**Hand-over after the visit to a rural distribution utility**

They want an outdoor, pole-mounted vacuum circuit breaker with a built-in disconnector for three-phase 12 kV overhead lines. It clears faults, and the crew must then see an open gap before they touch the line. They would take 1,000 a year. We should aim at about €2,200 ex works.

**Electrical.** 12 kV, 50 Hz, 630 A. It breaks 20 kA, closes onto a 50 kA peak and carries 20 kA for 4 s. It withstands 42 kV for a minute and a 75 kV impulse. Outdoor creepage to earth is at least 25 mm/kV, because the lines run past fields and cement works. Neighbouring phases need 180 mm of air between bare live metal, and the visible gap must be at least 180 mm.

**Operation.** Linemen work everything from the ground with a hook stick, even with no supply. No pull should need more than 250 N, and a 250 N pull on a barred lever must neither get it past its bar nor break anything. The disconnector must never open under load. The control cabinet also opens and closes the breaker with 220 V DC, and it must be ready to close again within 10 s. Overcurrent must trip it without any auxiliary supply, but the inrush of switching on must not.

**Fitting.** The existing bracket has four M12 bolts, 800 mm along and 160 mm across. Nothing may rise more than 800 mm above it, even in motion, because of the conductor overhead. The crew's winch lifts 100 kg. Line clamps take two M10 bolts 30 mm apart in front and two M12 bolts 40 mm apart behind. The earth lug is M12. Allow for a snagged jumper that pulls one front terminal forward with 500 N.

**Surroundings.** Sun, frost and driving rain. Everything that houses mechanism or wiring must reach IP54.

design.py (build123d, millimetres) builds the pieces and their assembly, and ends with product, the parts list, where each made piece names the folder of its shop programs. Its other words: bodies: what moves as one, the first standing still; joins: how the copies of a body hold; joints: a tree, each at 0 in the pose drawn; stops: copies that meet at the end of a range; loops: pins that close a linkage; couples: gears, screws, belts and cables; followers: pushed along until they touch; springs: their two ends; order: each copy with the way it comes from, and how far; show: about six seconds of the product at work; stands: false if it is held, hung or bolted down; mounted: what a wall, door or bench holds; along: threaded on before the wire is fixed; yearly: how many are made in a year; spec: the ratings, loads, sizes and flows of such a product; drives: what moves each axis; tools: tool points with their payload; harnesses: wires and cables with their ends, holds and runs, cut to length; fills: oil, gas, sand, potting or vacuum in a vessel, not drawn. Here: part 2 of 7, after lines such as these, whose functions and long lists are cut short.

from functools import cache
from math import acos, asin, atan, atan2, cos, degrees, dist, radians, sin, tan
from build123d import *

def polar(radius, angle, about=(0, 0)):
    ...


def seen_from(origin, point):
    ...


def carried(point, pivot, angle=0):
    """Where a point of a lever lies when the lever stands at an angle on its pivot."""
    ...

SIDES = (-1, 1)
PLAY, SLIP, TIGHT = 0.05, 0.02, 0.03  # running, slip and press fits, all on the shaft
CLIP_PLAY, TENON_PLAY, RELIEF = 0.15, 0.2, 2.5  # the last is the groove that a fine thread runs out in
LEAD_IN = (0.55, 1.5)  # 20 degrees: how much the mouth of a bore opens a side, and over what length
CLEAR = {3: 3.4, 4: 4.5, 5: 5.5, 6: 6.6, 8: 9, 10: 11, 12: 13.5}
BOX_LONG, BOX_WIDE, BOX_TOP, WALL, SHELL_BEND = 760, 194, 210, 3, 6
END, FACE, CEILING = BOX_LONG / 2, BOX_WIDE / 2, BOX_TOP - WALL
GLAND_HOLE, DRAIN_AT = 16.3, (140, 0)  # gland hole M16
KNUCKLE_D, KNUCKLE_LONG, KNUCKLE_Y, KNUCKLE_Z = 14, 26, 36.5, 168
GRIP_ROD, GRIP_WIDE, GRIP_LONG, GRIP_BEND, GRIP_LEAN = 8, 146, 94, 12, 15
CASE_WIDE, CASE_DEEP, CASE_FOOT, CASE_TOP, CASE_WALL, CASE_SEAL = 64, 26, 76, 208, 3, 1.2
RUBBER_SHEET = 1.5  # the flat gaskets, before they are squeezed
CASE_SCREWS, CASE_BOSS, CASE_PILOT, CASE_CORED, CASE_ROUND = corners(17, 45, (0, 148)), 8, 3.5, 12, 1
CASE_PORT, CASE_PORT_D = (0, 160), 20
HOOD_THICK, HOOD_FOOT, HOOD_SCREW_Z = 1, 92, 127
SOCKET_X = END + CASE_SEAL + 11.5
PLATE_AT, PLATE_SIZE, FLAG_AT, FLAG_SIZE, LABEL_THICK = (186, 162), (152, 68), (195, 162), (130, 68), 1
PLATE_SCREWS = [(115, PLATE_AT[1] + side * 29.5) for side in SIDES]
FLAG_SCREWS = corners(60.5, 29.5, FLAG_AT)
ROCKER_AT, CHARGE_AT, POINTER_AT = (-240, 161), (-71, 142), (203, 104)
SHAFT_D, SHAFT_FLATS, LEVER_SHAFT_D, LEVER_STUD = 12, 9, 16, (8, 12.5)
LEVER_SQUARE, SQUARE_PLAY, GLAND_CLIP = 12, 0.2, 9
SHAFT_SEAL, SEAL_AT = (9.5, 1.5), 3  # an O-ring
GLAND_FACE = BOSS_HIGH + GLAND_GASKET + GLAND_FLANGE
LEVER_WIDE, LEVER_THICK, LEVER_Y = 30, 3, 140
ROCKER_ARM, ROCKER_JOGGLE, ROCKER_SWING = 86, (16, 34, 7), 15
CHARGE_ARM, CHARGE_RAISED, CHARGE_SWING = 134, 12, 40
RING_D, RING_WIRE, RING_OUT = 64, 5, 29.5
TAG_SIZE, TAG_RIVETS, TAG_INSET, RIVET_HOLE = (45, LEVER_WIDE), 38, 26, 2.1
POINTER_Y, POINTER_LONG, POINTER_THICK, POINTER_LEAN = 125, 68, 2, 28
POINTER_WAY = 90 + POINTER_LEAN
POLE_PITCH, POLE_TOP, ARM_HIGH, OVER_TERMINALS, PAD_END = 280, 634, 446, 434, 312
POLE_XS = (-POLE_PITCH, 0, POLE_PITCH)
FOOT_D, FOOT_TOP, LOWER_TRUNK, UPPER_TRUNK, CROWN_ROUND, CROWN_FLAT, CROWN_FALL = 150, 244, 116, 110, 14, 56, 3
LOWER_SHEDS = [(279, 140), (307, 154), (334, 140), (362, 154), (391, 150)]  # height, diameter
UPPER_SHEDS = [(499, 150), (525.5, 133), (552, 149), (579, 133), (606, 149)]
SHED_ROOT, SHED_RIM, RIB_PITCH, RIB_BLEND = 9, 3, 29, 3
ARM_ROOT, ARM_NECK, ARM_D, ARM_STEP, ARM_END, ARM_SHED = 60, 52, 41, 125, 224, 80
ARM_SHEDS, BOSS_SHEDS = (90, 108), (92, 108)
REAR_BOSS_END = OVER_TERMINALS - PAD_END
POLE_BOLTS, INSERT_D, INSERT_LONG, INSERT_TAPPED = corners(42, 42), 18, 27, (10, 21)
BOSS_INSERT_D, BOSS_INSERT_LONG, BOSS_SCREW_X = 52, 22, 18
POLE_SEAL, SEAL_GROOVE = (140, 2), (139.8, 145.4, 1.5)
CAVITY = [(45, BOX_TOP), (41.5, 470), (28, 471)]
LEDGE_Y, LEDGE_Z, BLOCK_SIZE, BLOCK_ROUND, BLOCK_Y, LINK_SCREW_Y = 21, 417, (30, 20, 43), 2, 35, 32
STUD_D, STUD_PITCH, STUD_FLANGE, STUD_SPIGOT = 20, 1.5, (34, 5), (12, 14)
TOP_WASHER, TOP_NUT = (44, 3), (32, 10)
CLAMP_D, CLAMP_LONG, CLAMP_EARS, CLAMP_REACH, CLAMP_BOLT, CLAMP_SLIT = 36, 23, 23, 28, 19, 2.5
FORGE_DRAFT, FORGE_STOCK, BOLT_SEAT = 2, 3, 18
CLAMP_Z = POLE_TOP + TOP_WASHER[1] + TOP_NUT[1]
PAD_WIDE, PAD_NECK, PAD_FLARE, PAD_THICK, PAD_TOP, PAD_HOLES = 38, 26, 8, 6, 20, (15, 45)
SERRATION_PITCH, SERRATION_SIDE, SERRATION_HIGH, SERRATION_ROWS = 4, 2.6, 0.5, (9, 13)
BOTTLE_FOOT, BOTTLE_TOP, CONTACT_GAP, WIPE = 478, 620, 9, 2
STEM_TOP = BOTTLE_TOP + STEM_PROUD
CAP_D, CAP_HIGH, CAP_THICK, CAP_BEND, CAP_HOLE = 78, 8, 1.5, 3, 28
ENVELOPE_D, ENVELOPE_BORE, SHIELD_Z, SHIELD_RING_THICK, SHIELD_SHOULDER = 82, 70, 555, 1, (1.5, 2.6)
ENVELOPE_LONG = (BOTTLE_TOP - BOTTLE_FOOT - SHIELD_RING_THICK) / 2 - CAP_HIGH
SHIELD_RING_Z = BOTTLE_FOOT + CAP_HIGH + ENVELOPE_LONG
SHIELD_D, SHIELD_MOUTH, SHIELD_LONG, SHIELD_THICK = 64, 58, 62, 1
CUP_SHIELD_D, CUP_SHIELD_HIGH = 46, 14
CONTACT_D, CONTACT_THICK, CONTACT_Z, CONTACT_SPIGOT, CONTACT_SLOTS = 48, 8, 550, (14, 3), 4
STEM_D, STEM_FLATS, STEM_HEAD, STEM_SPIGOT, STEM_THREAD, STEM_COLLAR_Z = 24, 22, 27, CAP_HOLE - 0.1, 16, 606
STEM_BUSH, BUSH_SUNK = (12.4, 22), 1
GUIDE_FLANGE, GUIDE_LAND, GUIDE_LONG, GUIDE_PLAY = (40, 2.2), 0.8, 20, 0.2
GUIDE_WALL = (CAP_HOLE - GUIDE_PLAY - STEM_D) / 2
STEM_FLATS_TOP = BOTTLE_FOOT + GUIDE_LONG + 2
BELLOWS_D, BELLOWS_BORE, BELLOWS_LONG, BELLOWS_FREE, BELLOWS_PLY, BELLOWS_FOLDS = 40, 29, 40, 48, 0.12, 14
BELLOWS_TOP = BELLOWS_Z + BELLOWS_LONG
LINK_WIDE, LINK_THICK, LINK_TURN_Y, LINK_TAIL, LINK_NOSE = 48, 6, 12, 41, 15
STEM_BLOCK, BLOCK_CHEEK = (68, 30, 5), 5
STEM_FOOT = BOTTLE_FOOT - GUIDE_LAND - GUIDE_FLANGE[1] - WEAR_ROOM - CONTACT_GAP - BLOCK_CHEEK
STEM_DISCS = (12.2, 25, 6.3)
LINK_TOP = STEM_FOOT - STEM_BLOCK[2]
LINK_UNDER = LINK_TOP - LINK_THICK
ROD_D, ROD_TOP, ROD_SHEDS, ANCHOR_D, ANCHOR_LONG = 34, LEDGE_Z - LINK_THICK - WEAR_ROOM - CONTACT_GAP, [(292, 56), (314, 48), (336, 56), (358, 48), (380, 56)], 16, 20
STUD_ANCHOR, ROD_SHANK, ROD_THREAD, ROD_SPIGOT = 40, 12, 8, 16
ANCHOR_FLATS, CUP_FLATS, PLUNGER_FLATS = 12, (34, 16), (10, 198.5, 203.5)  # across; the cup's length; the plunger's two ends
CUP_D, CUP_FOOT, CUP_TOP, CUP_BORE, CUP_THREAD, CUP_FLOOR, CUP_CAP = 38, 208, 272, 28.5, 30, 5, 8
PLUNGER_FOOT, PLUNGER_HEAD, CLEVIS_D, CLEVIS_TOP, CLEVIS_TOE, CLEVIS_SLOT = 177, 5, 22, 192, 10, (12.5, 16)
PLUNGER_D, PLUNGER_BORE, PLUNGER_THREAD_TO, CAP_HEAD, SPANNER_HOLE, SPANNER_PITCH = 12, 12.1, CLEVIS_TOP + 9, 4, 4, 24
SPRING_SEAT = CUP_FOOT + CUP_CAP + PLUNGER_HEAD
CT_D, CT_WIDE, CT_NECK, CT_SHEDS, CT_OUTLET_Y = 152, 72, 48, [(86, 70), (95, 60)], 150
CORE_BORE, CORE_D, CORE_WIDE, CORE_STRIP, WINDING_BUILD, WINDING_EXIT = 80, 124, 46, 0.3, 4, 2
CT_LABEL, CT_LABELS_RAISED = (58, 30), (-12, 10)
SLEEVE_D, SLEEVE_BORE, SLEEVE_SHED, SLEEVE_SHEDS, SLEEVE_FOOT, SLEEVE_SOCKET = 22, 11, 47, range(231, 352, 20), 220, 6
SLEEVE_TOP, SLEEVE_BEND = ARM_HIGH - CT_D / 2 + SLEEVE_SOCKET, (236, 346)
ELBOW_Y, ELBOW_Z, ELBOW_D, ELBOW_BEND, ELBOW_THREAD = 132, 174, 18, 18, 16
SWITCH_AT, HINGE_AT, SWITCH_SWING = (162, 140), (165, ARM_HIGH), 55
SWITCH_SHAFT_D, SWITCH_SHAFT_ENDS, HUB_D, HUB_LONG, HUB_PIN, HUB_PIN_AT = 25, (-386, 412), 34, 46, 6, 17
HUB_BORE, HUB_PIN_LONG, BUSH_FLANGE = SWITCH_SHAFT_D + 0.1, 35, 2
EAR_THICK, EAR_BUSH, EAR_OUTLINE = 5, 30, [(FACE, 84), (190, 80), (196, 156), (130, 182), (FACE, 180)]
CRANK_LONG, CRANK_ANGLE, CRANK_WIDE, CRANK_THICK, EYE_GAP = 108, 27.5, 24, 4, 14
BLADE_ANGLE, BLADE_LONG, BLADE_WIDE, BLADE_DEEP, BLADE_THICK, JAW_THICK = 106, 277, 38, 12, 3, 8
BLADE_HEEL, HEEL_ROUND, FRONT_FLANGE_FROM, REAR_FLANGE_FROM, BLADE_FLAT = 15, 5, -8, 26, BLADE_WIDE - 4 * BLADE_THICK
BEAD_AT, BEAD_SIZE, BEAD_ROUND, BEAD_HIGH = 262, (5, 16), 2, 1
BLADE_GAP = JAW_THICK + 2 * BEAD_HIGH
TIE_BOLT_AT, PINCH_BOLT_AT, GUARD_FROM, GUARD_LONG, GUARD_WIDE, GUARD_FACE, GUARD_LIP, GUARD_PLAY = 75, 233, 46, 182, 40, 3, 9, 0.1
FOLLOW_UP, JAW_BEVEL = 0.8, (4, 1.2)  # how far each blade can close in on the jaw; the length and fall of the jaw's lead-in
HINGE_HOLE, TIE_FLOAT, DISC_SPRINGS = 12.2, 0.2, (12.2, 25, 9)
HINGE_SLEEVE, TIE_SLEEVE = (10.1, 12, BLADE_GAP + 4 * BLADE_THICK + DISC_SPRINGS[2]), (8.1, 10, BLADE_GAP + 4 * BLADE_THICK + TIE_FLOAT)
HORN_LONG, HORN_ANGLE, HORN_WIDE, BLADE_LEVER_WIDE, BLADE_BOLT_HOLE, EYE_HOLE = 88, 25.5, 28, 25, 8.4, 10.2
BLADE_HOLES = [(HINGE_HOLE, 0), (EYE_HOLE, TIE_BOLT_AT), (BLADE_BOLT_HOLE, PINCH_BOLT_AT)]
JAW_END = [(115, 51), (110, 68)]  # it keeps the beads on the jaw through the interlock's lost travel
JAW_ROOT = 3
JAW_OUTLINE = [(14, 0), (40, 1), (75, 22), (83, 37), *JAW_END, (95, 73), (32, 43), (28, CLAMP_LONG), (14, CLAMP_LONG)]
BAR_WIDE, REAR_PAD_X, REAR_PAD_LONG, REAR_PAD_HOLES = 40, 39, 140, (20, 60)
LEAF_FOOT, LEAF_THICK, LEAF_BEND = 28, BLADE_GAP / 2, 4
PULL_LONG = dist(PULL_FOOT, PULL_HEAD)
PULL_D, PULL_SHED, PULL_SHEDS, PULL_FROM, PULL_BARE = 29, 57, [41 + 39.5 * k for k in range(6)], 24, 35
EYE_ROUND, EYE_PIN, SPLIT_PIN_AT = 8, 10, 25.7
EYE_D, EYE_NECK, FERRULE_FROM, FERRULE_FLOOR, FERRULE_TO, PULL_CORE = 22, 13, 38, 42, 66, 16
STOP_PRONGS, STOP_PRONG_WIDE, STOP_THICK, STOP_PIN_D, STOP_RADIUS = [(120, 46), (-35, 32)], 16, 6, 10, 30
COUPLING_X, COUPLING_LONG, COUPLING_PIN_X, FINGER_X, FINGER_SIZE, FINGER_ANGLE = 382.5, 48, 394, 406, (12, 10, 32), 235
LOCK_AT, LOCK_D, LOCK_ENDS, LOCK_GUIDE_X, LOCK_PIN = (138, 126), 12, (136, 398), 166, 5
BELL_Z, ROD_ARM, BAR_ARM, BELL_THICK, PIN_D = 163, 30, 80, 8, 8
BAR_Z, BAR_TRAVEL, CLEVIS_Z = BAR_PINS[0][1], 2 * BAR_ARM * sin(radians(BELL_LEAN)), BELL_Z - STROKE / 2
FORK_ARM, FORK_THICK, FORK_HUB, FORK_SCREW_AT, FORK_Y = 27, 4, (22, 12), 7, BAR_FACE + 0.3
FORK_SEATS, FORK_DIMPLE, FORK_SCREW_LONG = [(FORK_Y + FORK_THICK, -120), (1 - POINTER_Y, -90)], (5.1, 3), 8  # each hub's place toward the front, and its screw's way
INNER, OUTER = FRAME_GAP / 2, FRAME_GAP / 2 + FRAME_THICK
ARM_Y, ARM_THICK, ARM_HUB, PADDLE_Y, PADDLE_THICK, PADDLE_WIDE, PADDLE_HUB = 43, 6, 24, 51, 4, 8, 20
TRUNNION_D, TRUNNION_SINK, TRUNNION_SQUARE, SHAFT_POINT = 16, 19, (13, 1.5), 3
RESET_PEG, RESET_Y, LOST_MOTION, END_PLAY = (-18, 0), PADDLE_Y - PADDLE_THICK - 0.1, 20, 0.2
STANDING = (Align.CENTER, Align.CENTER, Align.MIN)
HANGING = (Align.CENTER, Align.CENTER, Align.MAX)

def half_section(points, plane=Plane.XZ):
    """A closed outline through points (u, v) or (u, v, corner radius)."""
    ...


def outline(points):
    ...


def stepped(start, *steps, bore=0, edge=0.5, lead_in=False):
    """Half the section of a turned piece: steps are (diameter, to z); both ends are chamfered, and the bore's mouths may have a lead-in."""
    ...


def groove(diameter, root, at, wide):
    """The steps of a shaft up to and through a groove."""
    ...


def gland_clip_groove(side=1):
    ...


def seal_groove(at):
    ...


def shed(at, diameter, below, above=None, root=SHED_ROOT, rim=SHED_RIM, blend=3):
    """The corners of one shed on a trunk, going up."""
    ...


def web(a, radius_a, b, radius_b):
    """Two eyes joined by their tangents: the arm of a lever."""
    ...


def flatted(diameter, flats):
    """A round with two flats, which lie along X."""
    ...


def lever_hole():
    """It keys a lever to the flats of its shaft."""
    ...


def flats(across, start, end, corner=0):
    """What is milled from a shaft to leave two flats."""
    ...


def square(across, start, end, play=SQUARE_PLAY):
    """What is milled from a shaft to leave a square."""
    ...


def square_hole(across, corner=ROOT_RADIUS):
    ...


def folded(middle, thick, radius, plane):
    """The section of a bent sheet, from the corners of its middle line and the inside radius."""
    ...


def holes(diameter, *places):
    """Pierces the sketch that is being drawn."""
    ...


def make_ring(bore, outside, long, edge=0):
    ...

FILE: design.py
def make_stop_pin():
    return make_ring(0, STOP_PIN_D, EAR_THICK + STOP_THICK + 3, 0.5)


def make_carrying_handle():
    """It hangs from the Y axis."""
    half = GRIP_WIDE / 2
    with BuildPart() as handle:
        with BuildLine(Plane.YZ) as path:
            FilletPolyline((KNUCKLE_Y, 0), (half, 0), (half, -GRIP_LONG), (-half, -GRIP_LONG), (-half, 0), (-KNUCKLE_Y, 0), radius=GRIP_BEND)
        with BuildSketch(Plane.XZ.offset(-KNUCKLE_Y)):
            Circle(GRIP_ROD / 2)
        sweep(path=path.line)
    return handle.part


def make_socket_case():
    """Open toward the end plate (Z = 0)."""
    high, middle = CASE_TOP - CASE_FOOT, (0, (CASE_TOP + CASE_FOOT) / 2)
    with BuildPart() as case:
        with BuildSketch():
            with Locations(middle):
                RectangleRounded(CASE_WIDE, high, 4)
        extrude(amount=CASE_DEEP, taper=0.5)
        fillet(case.edges().group_by(Axis.Z)[-1], 1.5)
        with BuildSketch():
            with Locations(middle):
                RectangleRounded(CASE_WIDE - 2 * CASE_WALL, high - 2 * CASE_WALL, 1.5)
        extrude(amount=CASE_DEEP - CASE_WALL, taper=0.5, mode=Mode.SUBTRACT)
        with Locations(*CASE_SCREWS):
            Cone(CASE_BOSS / 2, CASE_BOSS / 2 + 0.25, CASE_DEEP - CASE_WALL, align=STANDING)
        fillet(case.faces().filter_by(Plane.XY).group_by(Axis.Z)[1].edges(), CASE_ROUND)
        with Locations(*CASE_SCREWS):
            Cone(CASE_PILOT / 2, CASE_PILOT / 2 - 0.12, CASE_CORED, align=STANDING, mode=Mode.SUBTRACT)
            with Locations((0, 0, CASE_DEEP)):
                Cone(CASE_PILOT / 2, CASE_PILOT / 2 + 0.25, CASE_CORED, align=HANGING, mode=Mode.SUBTRACT)
        fillet(case.edges().filter_by(GeomType.CIRCLE).filter_by_position(Axis.Z, CASE_CORED - 0.1, CASE_DEEP - CASE_CORED + 0.1), CASE_ROUND)
        with BuildSketch(Plane.XZ.offset(-CASE_FOOT)):
            with Locations((0, SOCKET_X - END - CASE_SEAL)):
                Circle(GLAND_HOLE / 2)
        extrude(amount=-2 * CASE_WALL, mode=Mode.SUBTRACT)
        with BuildSketch(Plane.YZ):
            with Locations((HOOD_SCREW_Z, CASE_DEEP / 2)):
                Circle(CLEAR[3] / 2)
        extrude(amount=CASE_WIDE, both=True, mode=Mode.SUBTRACT)
    return case.part


def make_case_gasket():
    with BuildPart() as gasket:
        with BuildSketch():
            with Locations((0, (CASE_TOP + CASE_FOOT) / 2)):
                RectangleRounded(CASE_WIDE, CASE_TOP - CASE_FOOT, 4)
            holes(CASE_PORT_D + 8, CASE_PORT)
            holes(CLEAR[4], *CASE_SCREWS)
        extrude(amount=RUBBER_SHEET)
    return gasket.part


def make_hood():
    """Folded over the socket case, in its coordinates."""
    x, z, y = (CASE_WIDE + HOOD_THICK) / 2, CASE_DEEP + HOOD_THICK / 2, CASE_TOP + HOOD_THICK
    with BuildPart() as hood:
        extrude(folded([(-x, 0), (-x, z), (x, z), (x, 0)], HOOD_THICK, HOOD_THICK, Plane.XZ.offset(-HOOD_FOOT)), CASE_TOP - HOOD_FOOT - HOOD_THICK, dir=(0, 1, 0))
        extrude(folded([(y - 10, z), (y, z), (y, 0)], HOOD_THICK, HOOD_THICK, Plane.YZ), CASE_WIDE / 2 - HOOD_THICK, both=True)
        with BuildSketch(Plane.YZ):
            with Locations((HOOD_SCREW_Z, CASE_DEEP / 2)):
                Circle(CLEAR[3] / 2)
        extrude(amount=CASE_WIDE, both=True, mode=Mode.SUBTRACT)
    return hood.part


def label(size, hole, places, corner=1.5):
    with BuildPart() as plate:
        with BuildSketch():
            RectangleRounded(*size, corner)
            holes(hole, *places)
        extrude(amount=LABEL_THICK)
    return plate.part


def make_name_plate():
    return label(PLATE_SIZE, CLEAR[3], [seen_from(PLATE_AT, at) for at in PLATE_SCREWS + FLAG_SCREWS])


def make_position_plate():
    return label(FLAG_SIZE, CLEAR[3], [seen_from(FLAG_AT, at) for at in FLAG_SCREWS])


def make_tag():
    return label(TAG_SIZE, RIVET_HOLE, [(side * TAG_RIVETS / 2, 0) for side in SIDES], 0.5)


# ======== Levers and pointer


def make_pull_ring():
    with BuildPart() as ring:
        Torus((RING_D - RING_WIRE) / 2, RING_WIRE / 2)
    return ring.part


def make_rocker():
    start, end, out = ROCKER_JOGGLE
    half = [(start, LEVER_THICK / 2), (end, out + LEVER_THICK / 2), (ROCKER_ARM, out + LEVER_THICK / 2)]
    with BuildPart() as rocker:
        extrude(folded([(-x, z) for x, z in half[::-1]] + half, LEVER_THICK, LEVER_THICK, Plane.XZ), LEVER_WIDE / 2, both=True)
        extrude(square_hole(LEVER_SQUARE), LEVER_THICK, mode=Mode.SUBTRACT)
        with GridLocations(2 * (ROCKER_ARM - TAG_INSET), 0, 2, 1):
            with GridLocations(TAG_RIVETS, 0, 2, 1):
                Hole(RIVET_HOLE / 2)
        with GridLocations(2 * (ROCKER_ARM + RING_OUT), 0, 2, 1):
            Hole(RING_D / 2)
    return rocker.part


def make_charging_lever():
    half = LEVER_WIDE / 2
    with BuildPart() as lever:
        with BuildSketch():
            add(outline([(-half, -half, 12), (CHARGE_ARM, -half), (CHARGE_ARM, half), (-half, half, 12)]))
            add(square_hole(LEVER_SQUARE), mode=Mode.SUBTRACT)
            holes(RIVET_HOLE, *[(CHARGE_ARM - TAG_INSET + side * TAG_RIVETS / 2, 0) for side in SIDES])
            holes(RING_D, (CHARGE_ARM + RING_OUT, 0))
        extrude(amount=LEVER_THICK)
    return lever.part


def make_lever_shaft():
    """Z runs from the middle of the box to the front. Its squares, and the point that finds the trunnion."""
    collar, nose, body = FACE + GLAND_FACE + END_PLAY, LEVER_Y + LEVER_THICK - END_PLAY, SHAFT_D - PLAY
    with BuildPart() as shaft:
        revolve(stepped(INNER + 1, (body, OUTER), edge=0), Axis.Z)
        chamfer(shaft.edges().sort_by(Axis.Z)[0], SHAFT_POINT)
        revolve(stepped(OUTER - 0.8, *gland_clip_groove(), *seal_groove(FACE + SEAL_AT), (body, collar), (LEVER_SHAFT_D, nose), (6.2, nose + 2), (LEVER_STUD[0], nose + LEVER_STUD[1])), Axis.Z)
        add(square(SHAFT_FLATS, INNER, ARM_Y + ARM_THICK + 1, PLAY), mode=Mode.SUBTRACT)
        add(square(LEVER_SQUARE, LEVER_Y, nose), mode=Mode.SUBTRACT)
    return shaft.part


def fork_dimples():
    """Where the forks' screws lock into the pointer shaft, so that pointer and interlock cannot slip."""
    return [radial(z + FORK_SCREW_AT, way - POINTER_WAY, (SHAFT_D - PLAY) / 2) for z, way in FORK_SEATS]


def make_pointer_shaft():
    body, seal, nose = SHAFT_D - PLAY, FACE + SEAL_AT, POINTER_Y + POINTER_THICK - END_PLAY
    with BuildPart() as shaft:
        revolve(stepped(-POINTER_Y - 3, *seal_groove(-seal), *gland_clip_groove(-1), *gland_clip_groove(), *seal_groove(seal), (body, nose)), Axis.Z)
        add(flats(SHAFT_FLATS - PLAY, POINTER_Y, nose), mode=Mode.SUBTRACT)
        with Locations((0, 0, nose)):
            Hole(5 / 2, 14)
        with Locations(*fork_dimples()):
            Hole(FORK_DIMPLE[0] / 2, FORK_DIMPLE[1])
    return shaft.part


def make_pointer():
    with BuildPart() as pointer:
        with BuildSketch():
            add(web((0, 0), 16, (POINTER_LONG - 12, 0), 2.5))
            add(outline([(POINTER_LONG - 13, -6), (POINTER_LONG + 1, 0, 0.8), (POINTER_LONG - 13, 6)]))
            add(lever_hole(), mode=Mode.SUBTRACT)
        extrude(amount=POINTER_THICK)
    return pointer.part


def fork(reach, pin):
    with BuildPart() as plate:
        with BuildSketch():
            add(web((0, 0), 14, (reach + 4, 0), pin / 2 + 4.5))
            add(web((reach - 1, 0), pin / 2 + 0.1, (reach + 4.5, 0), pin / 2 + 0.1), mode=Mode.SUBTRACT)
            holes(SHAFT_D + 0.3, (0, 0))
        extrude(amount=FORK_THICK)
    return plate.part


def make_pointer_fork():
    return fork(FORK_ARM, PIN_D)


def make_interlock_fork():
    return fork(LOCK_AT[1] - POINTER_AT[1], LOCK_PIN)


def set_screw_hole(z, angle=0):
    """A radial M5 hole in the part that is being drawn."""
    with Locations(radial(z, angle, 0)):
        Cylinder(SET_SCREW[0] / 2, 30, align=STANDING, mode=Mode.SUBTRACT)


def make_fork_hub():
    with BuildPart() as hub:
        revolve(stepped(0, FORK_HUB, bore=SHAFT_D), Axis.Z)
        set_screw_hole(FORK_SCREW_AT)
    return hub.part


# ======== Vacuum interrupter


def make_envelope():
    """Two make a bottle, with the shield's ring brazed between their ground ends."""
    return make_ring(ENVELOPE_BORE, ENVELOPE_D, ENVELOPE_LONG)


def make_shield_ring():
    """Soft copper: it yields to the ceramic as the braze cools, and grows as the shield does."""
    return make_ring(SHIELD_D + 0.1, ENVELOPE_D, SHIELD_RING_THICK)


def dish(diameter, high, thick, hole):
    wall = (diameter - thick) / 2
    with BuildPart() as cup:
        revolve(folded([(hole / 2, thick / 2), (wall, thick / 2), (wall, high)], thick, CAP_BEND, Plane.XZ), Axis.Z)
    return cup.part


def make_end_cap():
    return dish(CAP_D, CAP_HIGH, CAP_THICK, CAP_HOLE)


def make_end_shield():
    return dish(CUP_SHIELD_D, CUP_SHIELD_HIGH, SHIELD_THICK, STEM_D + 0.1)


def shield_line():
    wall, mouth, end = (SHIELD_D - SHIELD_THICK) / 2, (SHIELD_MOUTH - SHIELD_THICK) / 2, SHIELD_LONG / 2
    seat, (out, rise) = SHIELD_RING_Z + SHIELD_RING_THICK + 0.4 - SHIELD_Z, SHIELD_SHOULDER
    return [(CONTACT_D / 2 + 3, -end), (wall, -end), (wall, seat), (wall + out, seat + rise), (wall + out, end - 8), (mouth, end)]


def make_arc_shield():
    """Its shoulder seats in the copper ring; it touches no ceramic."""
    with BuildPart() as shield:
        revolve(folded(shield_line(), SHIELD_THICK, CAP_BEND, Plane.XZ), Axis.Z)
    return shield.part


def make_fixed_contact():
    """Its face is Z = 0. The slanted slots drive the arc round the rim."""
    socket, deep = CONTACT_SPIGOT
    with BuildPart() as contact:
        revolve(half_section([(0, 1), (9, 1), (10, 0), (CONTACT_D / 2, 0, 2), (CONTACT_D / 2, CONTACT_THICK, 1), (socket / 2, CONTACT_THICK), (socket / 2, CONTACT_THICK - deep),
                              (0, CONTACT_THICK - deep)]), Axis.Z)
        with BuildSketch():
            with PolarLocations(15, CONTACT_SLOTS):
                add(web((0, 0), 1.25, (6, 20), 1.25))
        extrude(amount=CONTACT_THICK, mode=Mode.SUBTRACT)
    return contact.part


def make_moving_contact():
    """The other hand. The pair is brazed with slot over slot, so that the current runs out along one petal and back along the one that faces it."""
    with BuildPart() as contact:
        mirror(make_fixed_contact(), Plane.XZ)
    return contact.part


def make_fixed_stem():
    """Its silvered end stands proud of the cap, so that the top stud seats on copper alone."""
    back = CONTACT_Z + CONTACT_GAP + CONTACT_THICK
    with BuildPart() as stem:
        revolve(stepped(back - CONTACT_SPIGOT[1], (CONTACT_SPIGOT[0] - 0.1, back), (STEM_D, STEM_COLLAR_Z), (36, BOTTLE_TOP - CAP_THICK), (STEM_SPIGOT, STEM_TOP), edge=0.3), Axis.Z)
        with Locations((0, 0, STEM_TOP)):
            Hole(STUD_SPIGOT[0] / 2, STUD_SPIGOT[1] + 7)
    return stem.part


def make_moving_stem():
    """Its silvered end face carries the current into the stem block."""
    back = CONTACT_Z - CONTACT_THICK
    with BuildPart() as stem:
        revolve(stepped(STEM_FOOT, (STEM_D, BELLOWS_TOP + SHIELD_THICK), (STEM_HEAD, back), (CONTACT_SPIGOT[0] - 0.1, back + CONTACT_SPIGOT[1]), edge=0.3), Axis.Z)
        add(flats(STEM_FLATS, STEM_FOOT, STEM_FLATS_TOP), mode=Mode.SUBTRACT)  # the guide and the stem block keep the bellows from being twisted
        with Locations((0, 0, STEM_FOOT)):
            Hole((STEM_BUSH[0] + 0.1) / 2, BUSH_SUNK + STEM_BUSH[1])
    return stem.part


def make_stem_bush():
    """Brazed into the moving stem, which leaves the furnace soft. It takes the rod stud's thread and shoulder, and with them every blow."""
    return make_ring(ROD_THREAD, *STEM_BUSH, 0.3)


def make_bellows():
    return make_ring(BELLOWS_BORE, BELLOWS_D, BELLOWS_LONG)  # its folds are drawn as their envelope


def make_stem_guide():
    """Its flats keep the stem from twisting the bellows. Its tube centres it in the end cap, and the land on its flange is bonded there."""
    flange, thick = GUIDE_FLANGE
    with BuildPart() as guide:
        with Locations((0, 0, -GUIDE_LAND)):
            Cylinder(flange / 2, thick, align=HANGING)
            add(make_ring(flange - 4, flange, GUIDE_LAND))
        extrude(Pos(0, 0, -GUIDE_LAND) * flatted(STEM_D + 2 * GUIDE_WALL, STEM_FLATS + 2 * GUIDE_WALL), GUIDE_LONG + GUIDE_LAND, taper=1)
        extrude(Pos(0, 0, GUIDE_LONG) * flatted(STEM_D + GUIDE_PLAY, STEM_FLATS + GUIDE_PLAY), -GUIDE_LONG - GUIDE_LAND - thick, taper=-0.5, mode=Mode.SUBTRACT)
    return guide.part


def bottle_outside():
    """The sealed interrupter in its buffer layer, from the axis round to the axis."""
    cap, coat, corner = CAP_D / 2, ENVELOPE_D / 2 + 2.5, CAP_BEND + CAP_THICK
    low, high = BOTTLE_FOOT + corner + 0.5, BOTTLE_TOP - corner - 0.5
    return [(0, BOTTLE_FOOT), (cap, BOTTLE_FOOT, corner), (cap, low), (coat, low, 2), (coat, high, 2), (cap, high), (cap, BOTTLE_TOP, corner),
            (STEM_SPIGOT / 2, BOTTLE_TOP), (STEM_SPIGOT / 2, STEM_TOP), (0, STEM_TOP)]


def make_buffer_layer():
    cap, ceramic, low, high = CAP_D / 2, ENVELOPE_D / 2, BOTTLE_FOOT + CAP_HIGH, BOTTLE_TOP - CAP_HIGH
    with BuildPart() as layer:
        revolve(half_section([*bottle_outside()[2:6], (cap, high), (ceramic, high), (ceramic, low), (cap, low)]), Axis.Z)
    return layer.part


# ======== Pole


def waisted(diameter, start, long):
    """The steps of an insert, which the resin grips by its waist."""
    return *groove(diameter, diameter - 3, start + long / 2, 5), (diameter, start + long)


def make_foot_insert():
    with BuildPart() as insert:
        revolve(stepped(0, *waisted(INSERT_D, 0, INSERT_LONG)), Axis.Z)
        Hole(INSERT_TAPPED[0] / 2, INSERT_TAPPED[1])
    return insert.part


def make_boss_insert():
    with BuildPart() as insert:
        revolve(stepped(0, *waisted(BOSS_INSERT_D, 0, BOSS_INSERT_LONG)), Axis.Z)
        with GridLocations(2 * BOSS_SCREW_X, 0, 2, 1):
            Hole(8 / 2, BOSS_INSERT_LONG - 4)
    return insert.part


def make_top_stud():
    thread, long = STUD_SPIGOT
    with BuildPart() as stud:
        revolve(stepped(STEM_TOP - long, (thread, STEM_TOP - 3), (thread - 2.5, STEM_TOP), (STUD_FLANGE[0], STEM_TOP + STUD_FLANGE[1]), (STUD_D, CLAMP_Z + CLAMP_LONG), edge=1), Axis.Z)
    return stud.part


def make_side_conductor():
    """Z runs from the pole's axis to the front."""
    shoulder, end = BLOCK_Y + BLOCK_SIZE[1] / 2, ARM_END + CLAMP_LONG
    with BuildPart() as conductor:
        revolve(stepped(shoulder - BLOCK_SIZE[1], (STEM_THREAD, shoulder - RELIEF), (STEM_THREAD - 2, shoulder), (STUD_D, end), edge=1), Axis.Z)
        with Locations((0, 0, end)):
            Hole(5 / 2, 4)
    return conductor.part


def conductor_block():
    with BuildPart() as block:
        with BuildSketch(Plane.XY.offset(LEDGE_Z)):
            with Locations((0, -BLOCK_Y)):
                RectangleRounded(*BLOCK_SIZE[:2], BLOCK_ROUND)
        extrude(amount=BLOCK_SIZE[2])
    return block.part


def make_conductor_block():
    with BuildPart() as block:
        add(conductor_block())
        with Locations(front((0, ARM_HIGH), -BLOCK_Y)):
            Hole(STEM_THREAD / 2)
        with Locations((0, -LINK_SCREW_Y, LEDGE_Z)):
            Hole(8 / 2, 14)
    return block.part


def make_pole_body():
    (waist_foot, waist_d), (waist_top, _) = LOWER_SHEDS[-1], UPPER_SHEDS[0]
    column = [(0, BOX_TOP), (FOOT_D / 2, BOX_TOP), (FOOT_D / 2, FOOT_TOP - 1, 6), (LOWER_TRUNK / 2, FOOT_TOP + 1, 3)]
    for at, diameter in LOWER_SHEDS + UPPER_SHEDS:
        column += shed(at, diameter, LOWER_TRUNK if at <= waist_top else UPPER_TRUNK, LOWER_TRUNK if at < waist_top else UPPER_TRUNK)
    column += [(UPPER_TRUNK / 2, POLE_TOP - CROWN_FALL, CROWN_ROUND), (CROWN_FLAT / 2, POLE_TOP, CROWN_FLAT), (0, POLE_TOP)]
    arm = [(0, 0), (ARM_ROOT / 2, 0), *shed(ARM_SHEDS[0], ARM_SHED, ARM_ROOT, root=7, blend=2), *shed(ARM_SHEDS[1], ARM_SHED, ARM_ROOT, ARM_NECK, root=7, blend=2),
           (ARM_NECK / 2, ARM_STEP, 1), (ARM_D / 2, ARM_STEP), (ARM_D / 2, ARM_END, 1.5), (0, ARM_END)]
    boss = [(0, 0), (ARM_ROOT / 2, 0), *[corner for at in BOSS_SHEDS for corner in shed(at, ARM_SHED, ARM_ROOT, root=7, blend=2)], (ARM_ROOT / 2, REAR_BOSS_END, 1.5), (0, REAR_BOSS_END)]
    forward, rearward = front((0, ARM_HIGH), 0), back((0, ARM_HIGH), 0)
    terminal_axis = Axis((0, 0, ARM_HIGH), (0, 1, 0))
    with BuildPart() as body:
        revolve(half_section(column, Plane.XZ.rotated((0, 0, 45))), Axis.Z)
        revolve(forward * half_section(arm), terminal_axis)
        revolve(rearward * half_section(boss), terminal_axis)
        fillet([edge for edge in body.edges() if edge.geom_type == GeomType.BSPLINE], 5)
        with BuildSketch(Plane.XY.offset(waist_foot)) as ribs:
            with GridLocations(0, RIB_PITCH, 1, 3):
                Polygon((-waist_d / 2, -1.2), (0, -6), (waist_d / 2, -1.2), (waist_d / 2, 1.2), (0, 6), (-waist_d / 2, 1.2))
            Circle(waist_d / 2 - 1.5, mode=Mode.INTERSECT)
            Circle(LOWER_TRUNK / 2 - 0.1)
            fillet(ribs.vertices().sort_by_distance((0, 0, 0))[:12], RIB_BLEND)
        extrude(amount=waist_top - waist_foot)
        # The hollow
        with BuildPart(mode=Mode.SUBTRACT):
            revolve(half_section([(0, BOX_TOP), *CAVITY, (CAVITY[-1][0] - 0.5, BOTTLE_FOOT), (0, BOTTLE_FOOT)]), Axis.Z)
            extrude(half_section([(-LEDGE_Y, LEDGE_Z), (0.5 - LEDGE_Y, BOTTLE_FOOT), (-FOOT_D / 2, BOTTLE_FOOT), (-FOOT_D / 2, LEDGE_Z)], Plane.YZ), FOOT_D / 2, both=True, mode=Mode.SUBTRACT)
        revolve(half_section(bottle_outside()), Axis.Z, mode=Mode.SUBTRACT)
        revolve(stepped(STEM_TOP, (STUD_FLANGE[0], STEM_TOP + STUD_FLANGE[1]), (STUD_D, POLE_TOP), edge=0), Axis.Z, mode=Mode.SUBTRACT)
        add(conductor_block(), mode=Mode.SUBTRACT)
        revolve(forward * stepped(BLOCK_Y, (STUD_D, ARM_END), edge=0), terminal_axis, mode=Mode.SUBTRACT)
        revolve(front((0, ARM_HIGH), REAR_BOSS_END) * stepped(-1, *waisted(BOSS_INSERT_D, 0, BOSS_INSERT_LONG)), terminal_axis, mode=Mode.SUBTRACT)
        for at in POLE_BOLTS:
            revolve(Pos(*at, BOX_TOP) * stepped(-1, *waisted(INSERT_D, 0, INSERT_LONG)), Axis((*at, 0), (0, 0, 1)), mode=Mode.SUBTRACT)
        revolve(stepped(BOX_TOP, (SEAL_GROOVE[1], BOX_TOP + SEAL_GROOVE[2]), bore=SEAL_GROOVE[0], edge=0), Axis.Z, mode=Mode.SUBTRACT)
    return body.part


def make_top_washer():
    return make_ring(STUD_D + 0.5, *TOP_WASHER)


def make_top_nut():
    return make_nut(STUD_D, *TOP_NUT)


def split_clamp(blank):
    """Faces, threads, slits and drills a forged clamp that stands on Z = 0, with its ears toward -Y and its bolt from -X."""
    with BuildPart() as clamp:
        add(blank)
        split(bisect_by=Plane.XY)
        Cylinder(STUD_D / 2, CLAMP_LONG, align=STANDING, mode=Mode.SUBTRACT)
        Box(CLAMP_SLIT, CLAMP_REACH, CLAMP_LONG, align=(Align.CENTER, Align.MAX, Align.MIN), mode=Mode.SUBTRACT)
        with Locations(right((-CLAMP_BOLT, CLAMP_LONG / 2), 0)):
            Cylinder(8 / 2, CLAMP_D, align=STANDING, mode=Mode.SUBTRACT)
            Cylinder(CLEAR[8] / 2, CLAMP_D, align=HANGING, mode=Mode.SUBTRACT)
        with Locations(left((-CLAMP_BOLT, CLAMP_LONG / 2), -CLAMP_EARS / 2)):
            Cylinder(BOLT_SEAT / 2, CLAMP_D, align=STANDING, mode=Mode.SUBTRACT)
    return clamp.part


def clamp_outline():
    tip, root = CLAMP_EARS / 2 + 1, CLAMP_EARS / 2 + 2
    with BuildSketch(Plane.XY.offset(-FORGE_STOCK)) as boss:
        Circle(CLAMP_D / 2)
        add(outline([(-tip, -CLAMP_REACH, 1.5), (tip, -CLAMP_REACH, 1.5), (root, 0), (-root, 0)]))
    return boss.sketch

def jaw_blank():
    with BuildPart() as jaw:
        extrude(clamp_outline(), CLAMP_LONG + FORGE_STOCK)
        side = half_section([(-CLAMP_REACH, -FORGE_STOCK), (CLAMP_D, -FORGE_STOCK), (CLAMP_D, CLAMP_LONG), (-CLAMP_REACH, CLAMP_LONG)], Plane.YZ)
        extrude(side, CLAMP_D, both=True, taper=FORGE_DRAFT, mode=Mode.INTERSECT)
        extrude(half_section([JAW_OUTLINE[0], *[(*corner, 3) for corner in JAW_OUTLINE[1:-1]], JAW_OUTLINE[-1]], Plane.YZ), JAW_THICK / 2, both=True, taper=FORGE_DRAFT)
        fillet([jaw.edges().sort_by_distance((x * JAW_THICK / 2, CLAMP_D / 2, CLAMP_LONG / 2))[0] for x in SIDES], JAW_ROOT)
        (long, fall), (low, high) = JAW_BEVEL, (Vector(0, *corner) for corner in JAW_END)
        for x in SIDES:
            bevel = half_section([(x * (JAW_THICK / 2 - 2 * fall), long), (x * (JAW_THICK / 2 + fall), -2 * long), (x * JAW_THICK, long)], Plane(low, x_dir=(1, 0, 0), z_dir=high - low))
            extrude(bevel, 2 * (high - low).length, both=True, mode=Mode.SUBTRACT)
    return jaw.part


def make_jaw():
    return split_clamp(jaw_blank())


def front_terminal_blank():
    half, neck, under, end, draw = PAD_WIDE / 2, PAD_NECK / 2, PAD_TOP - PAD_THICK, PAD_END - ARM_END, tan(radians(FORGE_DRAFT))
    top = Plane((0, PAD_TOP, 0), x_dir=(0, 0, 1), z_dir=(0, 1, 0))
    with BuildPart() as terminal:
        extrude(clamp_outline(), end)
        extrude(outline([(-neck, PAD_TOP), (-neck - PAD_TOP * draw, 0), (neck + PAD_TOP * draw, 0), (neck, PAD_TOP)]), end, both=True)
        side = [(0, -FORGE_STOCK), (PAD_TOP, PAD_TOP * draw - FORGE_STOCK), (PAD_TOP, CLAMP_LONG), (-CLAMP_REACH, CLAMP_LONG - (PAD_TOP + CLAMP_REACH) * draw),
                (-CLAMP_REACH, CLAMP_REACH * draw - FORGE_STOCK)]
        extrude(half_section(side, Plane.YZ), half, both=True, mode=Mode.INTERSECT)
        with BuildPart():
            edge = [(CLAMP_LONG - 2, neck), (CLAMP_LONG, neck), (CLAMP_LONG + PAD_FLARE, half, 6), (end, half, 4)]
            extrude(half_section(edge + [(z, -x, *corner) for z, x, *corner in edge[::-1]], top), 2 * PAD_THICK, dir=(0, -1, 0), taper=FORGE_DRAFT)
            extrude(half_section([(PAD_TOP, 0), (PAD_TOP, end), (under, end), (under, CLAMP_LONG - 1, 4), (0, CLAMP_LONG - 1), (0, 0)], Plane.YZ), half, both=True, mode=Mode.INTERSECT)
        with BuildSketch(top):
            grid = [carried(tuple(place.position), (end - PAD_HOLES[1] + PAD_HOLES[0] + 1, 0), 90) for place in GridLocations(SERRATION_PITCH, SERRATION_PITCH, *SERRATION_ROWS).local_locations]
            with Locations(*[at for at in grid if min(dist(at, (end - inset, 0)) for inset in PAD_HOLES) > (CLEAR[10] + SERRATION_PITCH) / 2]):
                Rectangle(SERRATION_SIDE, SERRATION_SIDE, rotation=45)
        extrude(amount=SERRATION_HIGH, taper=55)
    return terminal.part


def make_front_terminal():
    """Its serrated pad has the holes of a bar end 30: 11 across, 15 from the end and 30 apart. The bolt goes in from +X."""
    with BuildPart() as terminal:
        add(split_clamp(front_terminal_blank()).mirror(Plane.YZ))
        with Locations(*[front((0, PAD_END - ARM_END - inset), PAD_TOP) for inset in PAD_HOLES]):
            Hole(CLEAR[10] / 2, PAD_THICK)
    return terminal.part


# ======== Flexible link and drive rod


def make_stem_block():
    """Its cheeks fit the stem's flats. Its ends stand out beside the link, where a forked tube holds them while the drive rod is tightened."""
    long, wide, thick = STEM_BLOCK
    with BuildPart() as block:
        Box(long, wide, thick, align=HANGING)
        Box(wide, wide, BLOCK_CHEEK, align=STANDING)
        Box(wide, STEM_FLATS + 2 * PLAY, BLOCK_CHEEK, align=STANDING, mode=Mode.SUBTRACT)
        Hole((ROD_SHANK + 0.5) / 2)
    return block.part


def make_flexible_link():  # its foils are drawn as one
    """Copper foils, welded solid at both ends and loose in the bow. The rod's stud passes through a window in the lower leg."""
    low, high = LEDGE_Z - LINK_THICK, LINK_TOP
    middle, radius = (low + high) / 2, (high - low) / 2
    with BuildPart() as link:
        with BuildSketch(Plane.YZ):
            with Locations((LINK_TURN_Y, middle)):
                Circle(radius)
                Circle(radius - LINK_THICK, mode=Mode.SUBTRACT)
                Rectangle(radius, 2 * radius, align=(Align.MIN, Align.CENTER), mode=Mode.INTERSECT)
            for z, reach in ((low, LINK_TAIL), (LINK_UNDER, LINK_NOSE)):
                with Locations((LINK_TURN_Y, z)):
                    Rectangle(LINK_TURN_Y + reach, LINK_THICK, align=(Align.MAX, Align.MIN))
        extrude(amount=LINK_WIDE / 2, both=True)
        chamfer(link.edges().filter_by(Axis.Z).group_by(Axis.Y)[0], 17)
        for y, z, diameter in ((0, high, ROD_SHANK + 0.5), (0, low, ANCHOR_D + 2), (-LINK_SCREW_Y, low, CLEAR[8])):
            with Locations((0, y, z)):
                Hole(diameter / 2, LINK_THICK)
    return link.part


def make_rod_stud():
    """Its shank is screwed home on the stem's bush, with 15 N m. That sets the disc springs, which press link and block on the stem. Flats key it in the resin."""
    foot, seat = ROD_TOP - STUD_ANCHOR, STEM_FOOT + BUSH_SUNK
    with BuildPart() as stud:
        revolve(stepped(foot, *waisted(ANCHOR_D, foot, ANCHOR_LONG)[:2], (ANCHOR_D, LINK_UNDER - STEM_DISCS[2]), (ROD_SHANK, seat), (ROD_THREAD - 1.6, seat + RELIEF),
                        (ROD_THREAD, seat + ROD_SPIGOT)), Axis.Z)
        add(flats(ANCHOR_FLATS, foot, foot + ANCHOR_LONG), mode=Mode.SUBTRACT)
    return stud.part


def make_drive_rod():
    sheds = [corner for at, diameter in ROD_SHEDS for corner in shed(at, diameter, ROD_D, root=7, blend=2)]
    with BuildPart() as rod:
        revolve(half_section([(0, CUP_TOP), (ROD_D / 2, CUP_TOP), *sheds, (ROD_D / 2, ROD_TOP, 3), (0, ROD_TOP)]), Axis.Z)
        add(make_spring_cup(), mode=Mode.SUBTRACT)
        add(make_rod_stud(), mode=Mode.SUBTRACT)
    return rod.part


def make_spring_cup():
    with BuildPart() as cup:
        revolve(stepped(CUP_FOOT, (CUP_D, CUP_TOP), *waisted(ANCHOR_D, CUP_TOP, ANCHOR_LONG)), Axis.Z)
        add(flats(CUP_FLATS[0], CUP_FOOT, CUP_FOOT + CUP_FLATS[1]), mode=Mode.SUBTRACT)  # for the spanner that tightens the drive rod
        add(flats(ANCHOR_FLATS, CUP_TOP + 1, CUP_TOP + ANCHOR_LONG), mode=Mode.SUBTRACT)
        with Locations((0, 0, CUP_FOOT)):
            Hole(CUP_BORE / 2, CUP_TOP - CUP_FLOOR - CUP_FOOT)
            Hole(CUP_THREAD / 2, CUP_CAP)
    return cup.part


def make_cup_cap():
    with BuildPart() as cap:
        revolve(stepped(-CAP_HEAD, (CUP_FLATS[0], 0), (CUP_THREAD - 2.2, RELIEF), (CUP_THREAD, CUP_CAP), bore=PLUNGER_BORE), Axis.Z)
        with Locations(*[(side * SPANNER_PITCH / 2, 0, -CAP_HEAD) for side in SIDES]):
            Hole(SPANNER_HOLE / 2, CAP_HEAD - 1)  # for a pin spanner
    return cap.part


def make_plunger():
    with BuildPart() as plunger:
        revolve(stepped(PLUNGER_FOOT, (PLUNGER_D, SPRING_SEAT - PLUNGER_HEAD), (CUP_BORE - 0.2, SPRING_SEAT), (16, SPRING_SEAT + 6)), Axis.Z)
        add(flats(*PLUNGER_FLATS), mode=Mode.SUBTRACT)  # it is turned in the pinned clevis to set the wipe
    return plunger.part


def make_clevis():
    with BuildPart() as clevis:
        revolve(stepped(-CLEVIS_TOE, (CLEVIS_D, CLEVIS_TOP - CLEVIS_Z)), Axis.Z)
        with Locations((0, 0, CLEVIS_SLOT[1])):
            Cylinder(PLUNGER_D / 2, 30, align=STANDING, mode=Mode.SUBTRACT)
            Box(CLEVIS_D, CLEVIS_SLOT[0], 30, align=HANGING, mode=Mode.SUBTRACT)
        with Locations(front((0, 0), 0)):
            Hole(PIN_D / 2)
    return clevis.part


# ======== Current transformer


def make_transformer_core():
    return make_ring(CORE_BORE, CORE_D, CORE_WIDE)  # wound strip, drawn as one


def winding_section():
    inside, outside, low, high = CORE_BORE / 2 - WINDING_BUILD, CORE_D / 2 + WINDING_BUILD, -WINDING_BUILD, CORE_WIDE + WINDING_BUILD
    return half_section([(r, z, WINDING_BUILD) for r, z in ((inside, low), (outside, low), (outside, high), (inside, high))])


def make_transformer_winding():
    """Its start comes up from the core at -Y."""
    with BuildPart() as winding:
        revolve(winding_section(), Axis.Z)  # its turns are drawn as one
        with Locations(front((WINDING_EXIT, CT_OUTLET_Y - ARM_STEP - (CT_WIDE - CORE_WIDE) / 2), -CORE_D / 2)):
            Hole(WINDING_EXIT / 2, 2 * WINDING_BUILD)
        add(make_transformer_core(), mode=Mode.SUBTRACT)
    return winding.part


def make_transformer_casting():
    """Z runs from the arm's step to the front; the leads leave toward -Y."""
    bore, end = ARM_D / 2 + 0.25, ARM_END - ARM_STEP
    sheds = [corner for at, diameter in CT_SHEDS for corner in shed(at, diameter, CT_NECK, root=5, rim=2.5, blend=1)]
    with BuildPart() as casting:
        revolve(half_section([(bore, 0), (CT_D / 2, 0, 5), (CT_D / 2, CT_WIDE, 5), (CT_NECK / 2, CT_WIDE, 3), *sheds, (CT_NECK / 2, end), (bore, end)], Plane.YZ), Axis.Z)
        revolve(Pos(0, 0, (CT_WIDE - CORE_WIDE) / 2) * winding_section(), Axis.Z, mode=Mode.SUBTRACT)
        with Locations(front((0, CT_OUTLET_Y - ARM_STEP), -CT_D / 2)):
            Hole(SLEEVE_D / 2 + 0.1, SLEEVE_SOCKET)
            Hole(SLEEVE_BORE / 2, (CT_D - CORE_D) / 2)
    return casting.part


def make_rating_label():
    long, high = CT_LABEL
    with BuildPart() as foil:
        revolve(stepped(0, (CT_D + 1, long), bore=CT_D, edge=0), Axis.Z, degrees(2 * high / CT_D))
    return foil.part


def sleeve_path():
    """From the elbow up to the transformer, leaning forward."""
    with BuildLine(Plane.YZ) as path:
        FilletPolyline((-ELBOW_Y, SLEEVE_FOOT), (-ELBOW_Y, SLEEVE_BEND[0]), (-CT_OUTLET_Y, SLEEVE_BEND[1]), (-CT_OUTLET_Y, SLEEVE_TOP), radius=5 * SLEEVE_D)
    return path.wire()


def make_lead_sleeve():
    path = sleeve_path()
    root, rim = SLEEVE_D / 2 - 2, SLEEVE_SHED / 2
    with BuildPart() as sleeve:
        with BuildSketch(Plane(path @ 0)):
            Circle(SLEEVE_D / 2)
            holes(SLEEVE_BORE, (0, 0))
        sweep(path=path)
        for z in SLEEVE_SHEDS:
            along = (z - SLEEVE_FOOT) / (SLEEVE_TOP - SLEEVE_FOOT)
            seat = Plane(path @ along, x_dir=(1, 0, 0), z_dir=path % along)
            revolve(seat.location * half_section([(root, -1.5), (rim, -1, 0.8), (rim, 1, 0.8), (SLEEVE_D / 2 + 1, 4, 3), (root, 8)]), Axis(seat.origin, seat.z_dir))
        with Locations(path @ 0):
            Hole(13.5 / 2, SLEEVE_SOCKET - 1)  # stretched over the elbow's spigot
    return sleeve.part


# ======== Disconnector


def make_rear_terminal():
    """Its foot lies on the rear boss at Y = 0. The pad is a bar end 40: holes 13.5, 20 from the end and 40 apart."""
    with BuildPart() as terminal:
        extrude(folded([(LEAF_FOOT, PAD_THICK / 2), (-REAR_PAD_X, PAD_THICK / 2), (-REAR_PAD_X, REAR_PAD_LONG)], PAD_THICK, 8, Plane.XY), BAR_WIDE / 2, both=True)
        with Locations(*[front((side * BOSS_SCREW_X, 0), 0) for side in SIDES]):
            Hole(CLEAR[8] / 2, PAD_THICK)
        with Locations(*[right((REAR_PAD_LONG - inset, 0), -REAR_PAD_X) for inset in REAR_PAD_HOLES]):
            Hole(CLEAR[12] / 2, PAD_THICK)
    return terminal.part


def make_hinge_leaf():
    """Two, back to back, make the tongue that the blades turn on."""
    middle, reach = LEAF_THICK / 2, HINGE_AT[0] - REAR_BOSS_END - PAD_THICK
    with BuildPart() as leaf:
        extrude(folded([(LEAF_FOOT, middle), (middle, middle), (middle, reach + BAR_WIDE / 2)], LEAF_THICK, LEAF_BEND, Plane.XY), BAR_WIDE / 2, both=True)
        fillet(leaf.edges().filter_by(Axis.X).group_by(Axis.Y)[-1], 16)
        with Locations(front((BOSS_SCREW_X, 0), 0)):
            Hole(CLEAR[8] / 2, LEAF_THICK)
        with Locations(right((reach, 0), 0)):
            Hole(HINGE_HOLE / 2, LEAF_THICK)
    return leaf.part


@cache
def make_right_blade():
    """A channel along X from the hinge, with its rear flange cut back for the lever. The bead wipes the jaw and carries the current."""
    flange, half, middle = (BLADE_WIDE - BLADE_THICK) / 2, BLADE_FLAT / 2, BLADE_THICK / 2
    with BuildPart() as blade:
        extrude(outline([(-BLADE_HEEL, -half, HEEL_ROUND), (BLADE_LONG, -half), (BLADE_LONG, half), (-BLADE_HEEL, half, HEEL_ROUND)]), BLADE_THICK)
        for side, start in zip(SIDES, (REAR_FLANGE_FROM, FRONT_FLANGE_FROM)):
            section = folded([(0, middle), (side * flange, middle), (side * flange, BLADE_DEEP)], BLADE_THICK, BLADE_THICK, Plane.YZ.offset(start))
            extrude(section, BLADE_LONG - start, dir=(1, 0, 0))
        for z, mode in ((0, Mode.ADD), (BLADE_THICK, Mode.SUBTRACT)):
            with BuildSketch(Plane.XY.offset(z)):
                with Locations((BEAD_AT, 0)):
                    RectangleRounded(*[size + 2 * BEAD_HIGH for size in BEAD_SIZE], BEAD_ROUND + BEAD_HIGH)
            extrude(amount=-BEAD_HIGH, taper=45, mode=mode)
        fillet(blade.edges().group_by(Axis.Z)[0], BLADE_THICK / 2)  # the lead-in
        for diameter, at in BLADE_HOLES:
            with Locations((at, 0)):
                Hole(diameter / 2)
    return blade.part


def make_left_blade():
    with BuildPart() as blade:
        mirror(make_right_blade(), Plane.XY)
    return blade.part


def make_blade_lever():
    horn, half = polar(HORN_LONG, HORN_ANGLE - BLADE_ANGLE), BLADE_LEVER_WIDE / 2
    with BuildPart() as lever:
        with BuildSketch() as plate:
            add(web((0, 0), half, (TIE_BOLT_AT, 0), half))
            add(web((0, 0), half, horn, HORN_WIDE / 2))
            fillet(plate.vertices().sort_by_distance((half, -half, 0))[0], 5)
            holes(HINGE_HOLE, (0, 0))
            holes(EYE_HOLE, (TIE_BOLT_AT, 0), horn)
        extrude(amount=BLADE_THICK)
    return lever.part


def make_hinge_sleeve():
    """The blades turn on it. The bolt is tightened on its ends, which sets the disc springs."""
    return make_ring(*HINGE_SLEEVE, 0.3)


def make_tie_sleeve():
    """The tie bolt is tightened on its ends, so that the blades stay free to follow hinge and jaw."""
    return make_ring(*TIE_SLEEVE, 0.3)


def guard_section():
    face, outside, inside, rib = BLADE_WIDE / 2 + GUARD_PLAY, GUARD_WIDE / 2, BLADE_GAP / 2 + BLADE_DEEP + 2 * GUARD_PLAY, BLADE_GAP / 2 - FOLLOW_UP
    half = [(-9, rib), (face, rib), (face, inside), (face - GUARD_LIP, inside), (face - GUARD_LIP, outside), (face + GUARD_FACE, outside)]
    return half + [(y, -z) for y, z in half[::-1]]


def make_blade_guard():
    """It covers the blades' side toward the pole. Its rib keeps the open blades apart, and is thinner than their gap, so that the closed ones press on the jaw."""
    with BuildPart() as guard:
        extrude(half_section(guard_section(), Plane.YZ.offset(GUARD_FROM)), GUARD_LONG, dir=(1, 0, 0))
        with Locations((TIE_BOLT_AT, 0)):
            Hole(EYE_HOLE / 2)
    return guard.part


def eye_section():
    head, neck = EYE_D / 2, EYE_NECK / 2
    return half_section([(0, -head), (head, -head, EYE_ROUND), (head, head), (neck, head), (neck, FERRULE_FROM), (head, FERRULE_FROM), (head, FERRULE_TO - 1), (head - 1, FERRULE_TO), (0, FERRULE_TO)])


def make_rod_eye():
    with BuildPart() as eye:
        revolve(eye_section(), Axis.Z)
        add(flats(EYE_GAP - 0.5, -EYE_D / 2, EYE_D / 2), mode=Mode.SUBTRACT)
        with Locations(front((0, 0), 0)):
            Hole((EYE_PIN + 0.1) / 2)
        with Locations((0, 0, FERRULE_TO)):
            Hole(PULL_CORE / 2, FERRULE_TO - FERRULE_FLOOR)
    return eye.part


def make_pull_rod_core():
    return make_ring(0, PULL_CORE, round(PULL_LONG - 2 * FERRULE_FLOOR - 0.5))


def make_pull_rod_sheds():
    top = PULL_LONG - PULL_BARE
    sheds = [corner for at in PULL_SHEDS for corner in shed(at, PULL_SHED, PULL_D, root=6, rim=2, blend=2)]
    with BuildPart() as housing:
        revolve(half_section([(0, PULL_FROM), (PULL_D / 2, PULL_FROM, 3), *sheds, (PULL_D / 2, top, 3), (0, top)]), Axis.Z)
        revolve(eye_section(), Axis.Z, mode=Mode.SUBTRACT)
        revolve(down(0, 0, PULL_LONG) * eye_section(), Axis.Z, mode=Mode.SUBTRACT)
        revolve(stepped(FERRULE_FLOOR, (PULL_CORE, PULL_LONG - FERRULE_FLOOR), edge=0), Axis.Z, mode=Mode.SUBTRACT)
    return housing.part


def cross_hole(diameter, z, angle=0):
    """A hole through the axis of the part that is being drawn."""
    with Locations(radial(z, angle, 0)):
        Hole(diameter / 2)


def hub_places():
    """The middles of the three crank hubs and the two stop hubs along the shaft."""
    stop = END - EAR_THICK - 0.5 - STOP_THICK - HUB_LONG / 2
    return [*POLE_XS, BUSH_FLANGE - stop, stop]


def make_disconnector_shaft():
    start, end = SWITCH_SHAFT_ENDS
    with BuildPart() as shaft:
        revolve(stepped(start, (SWITCH_SHAFT_D, end), edge=LEAD_IN[1]), Axis.Z)
        for x in hub_places():
            cross_hole(HUB_PIN, x + HUB_PIN_AT)
        cross_hole(HUB_PIN, COUPLING_PIN_X)
    return shaft.part
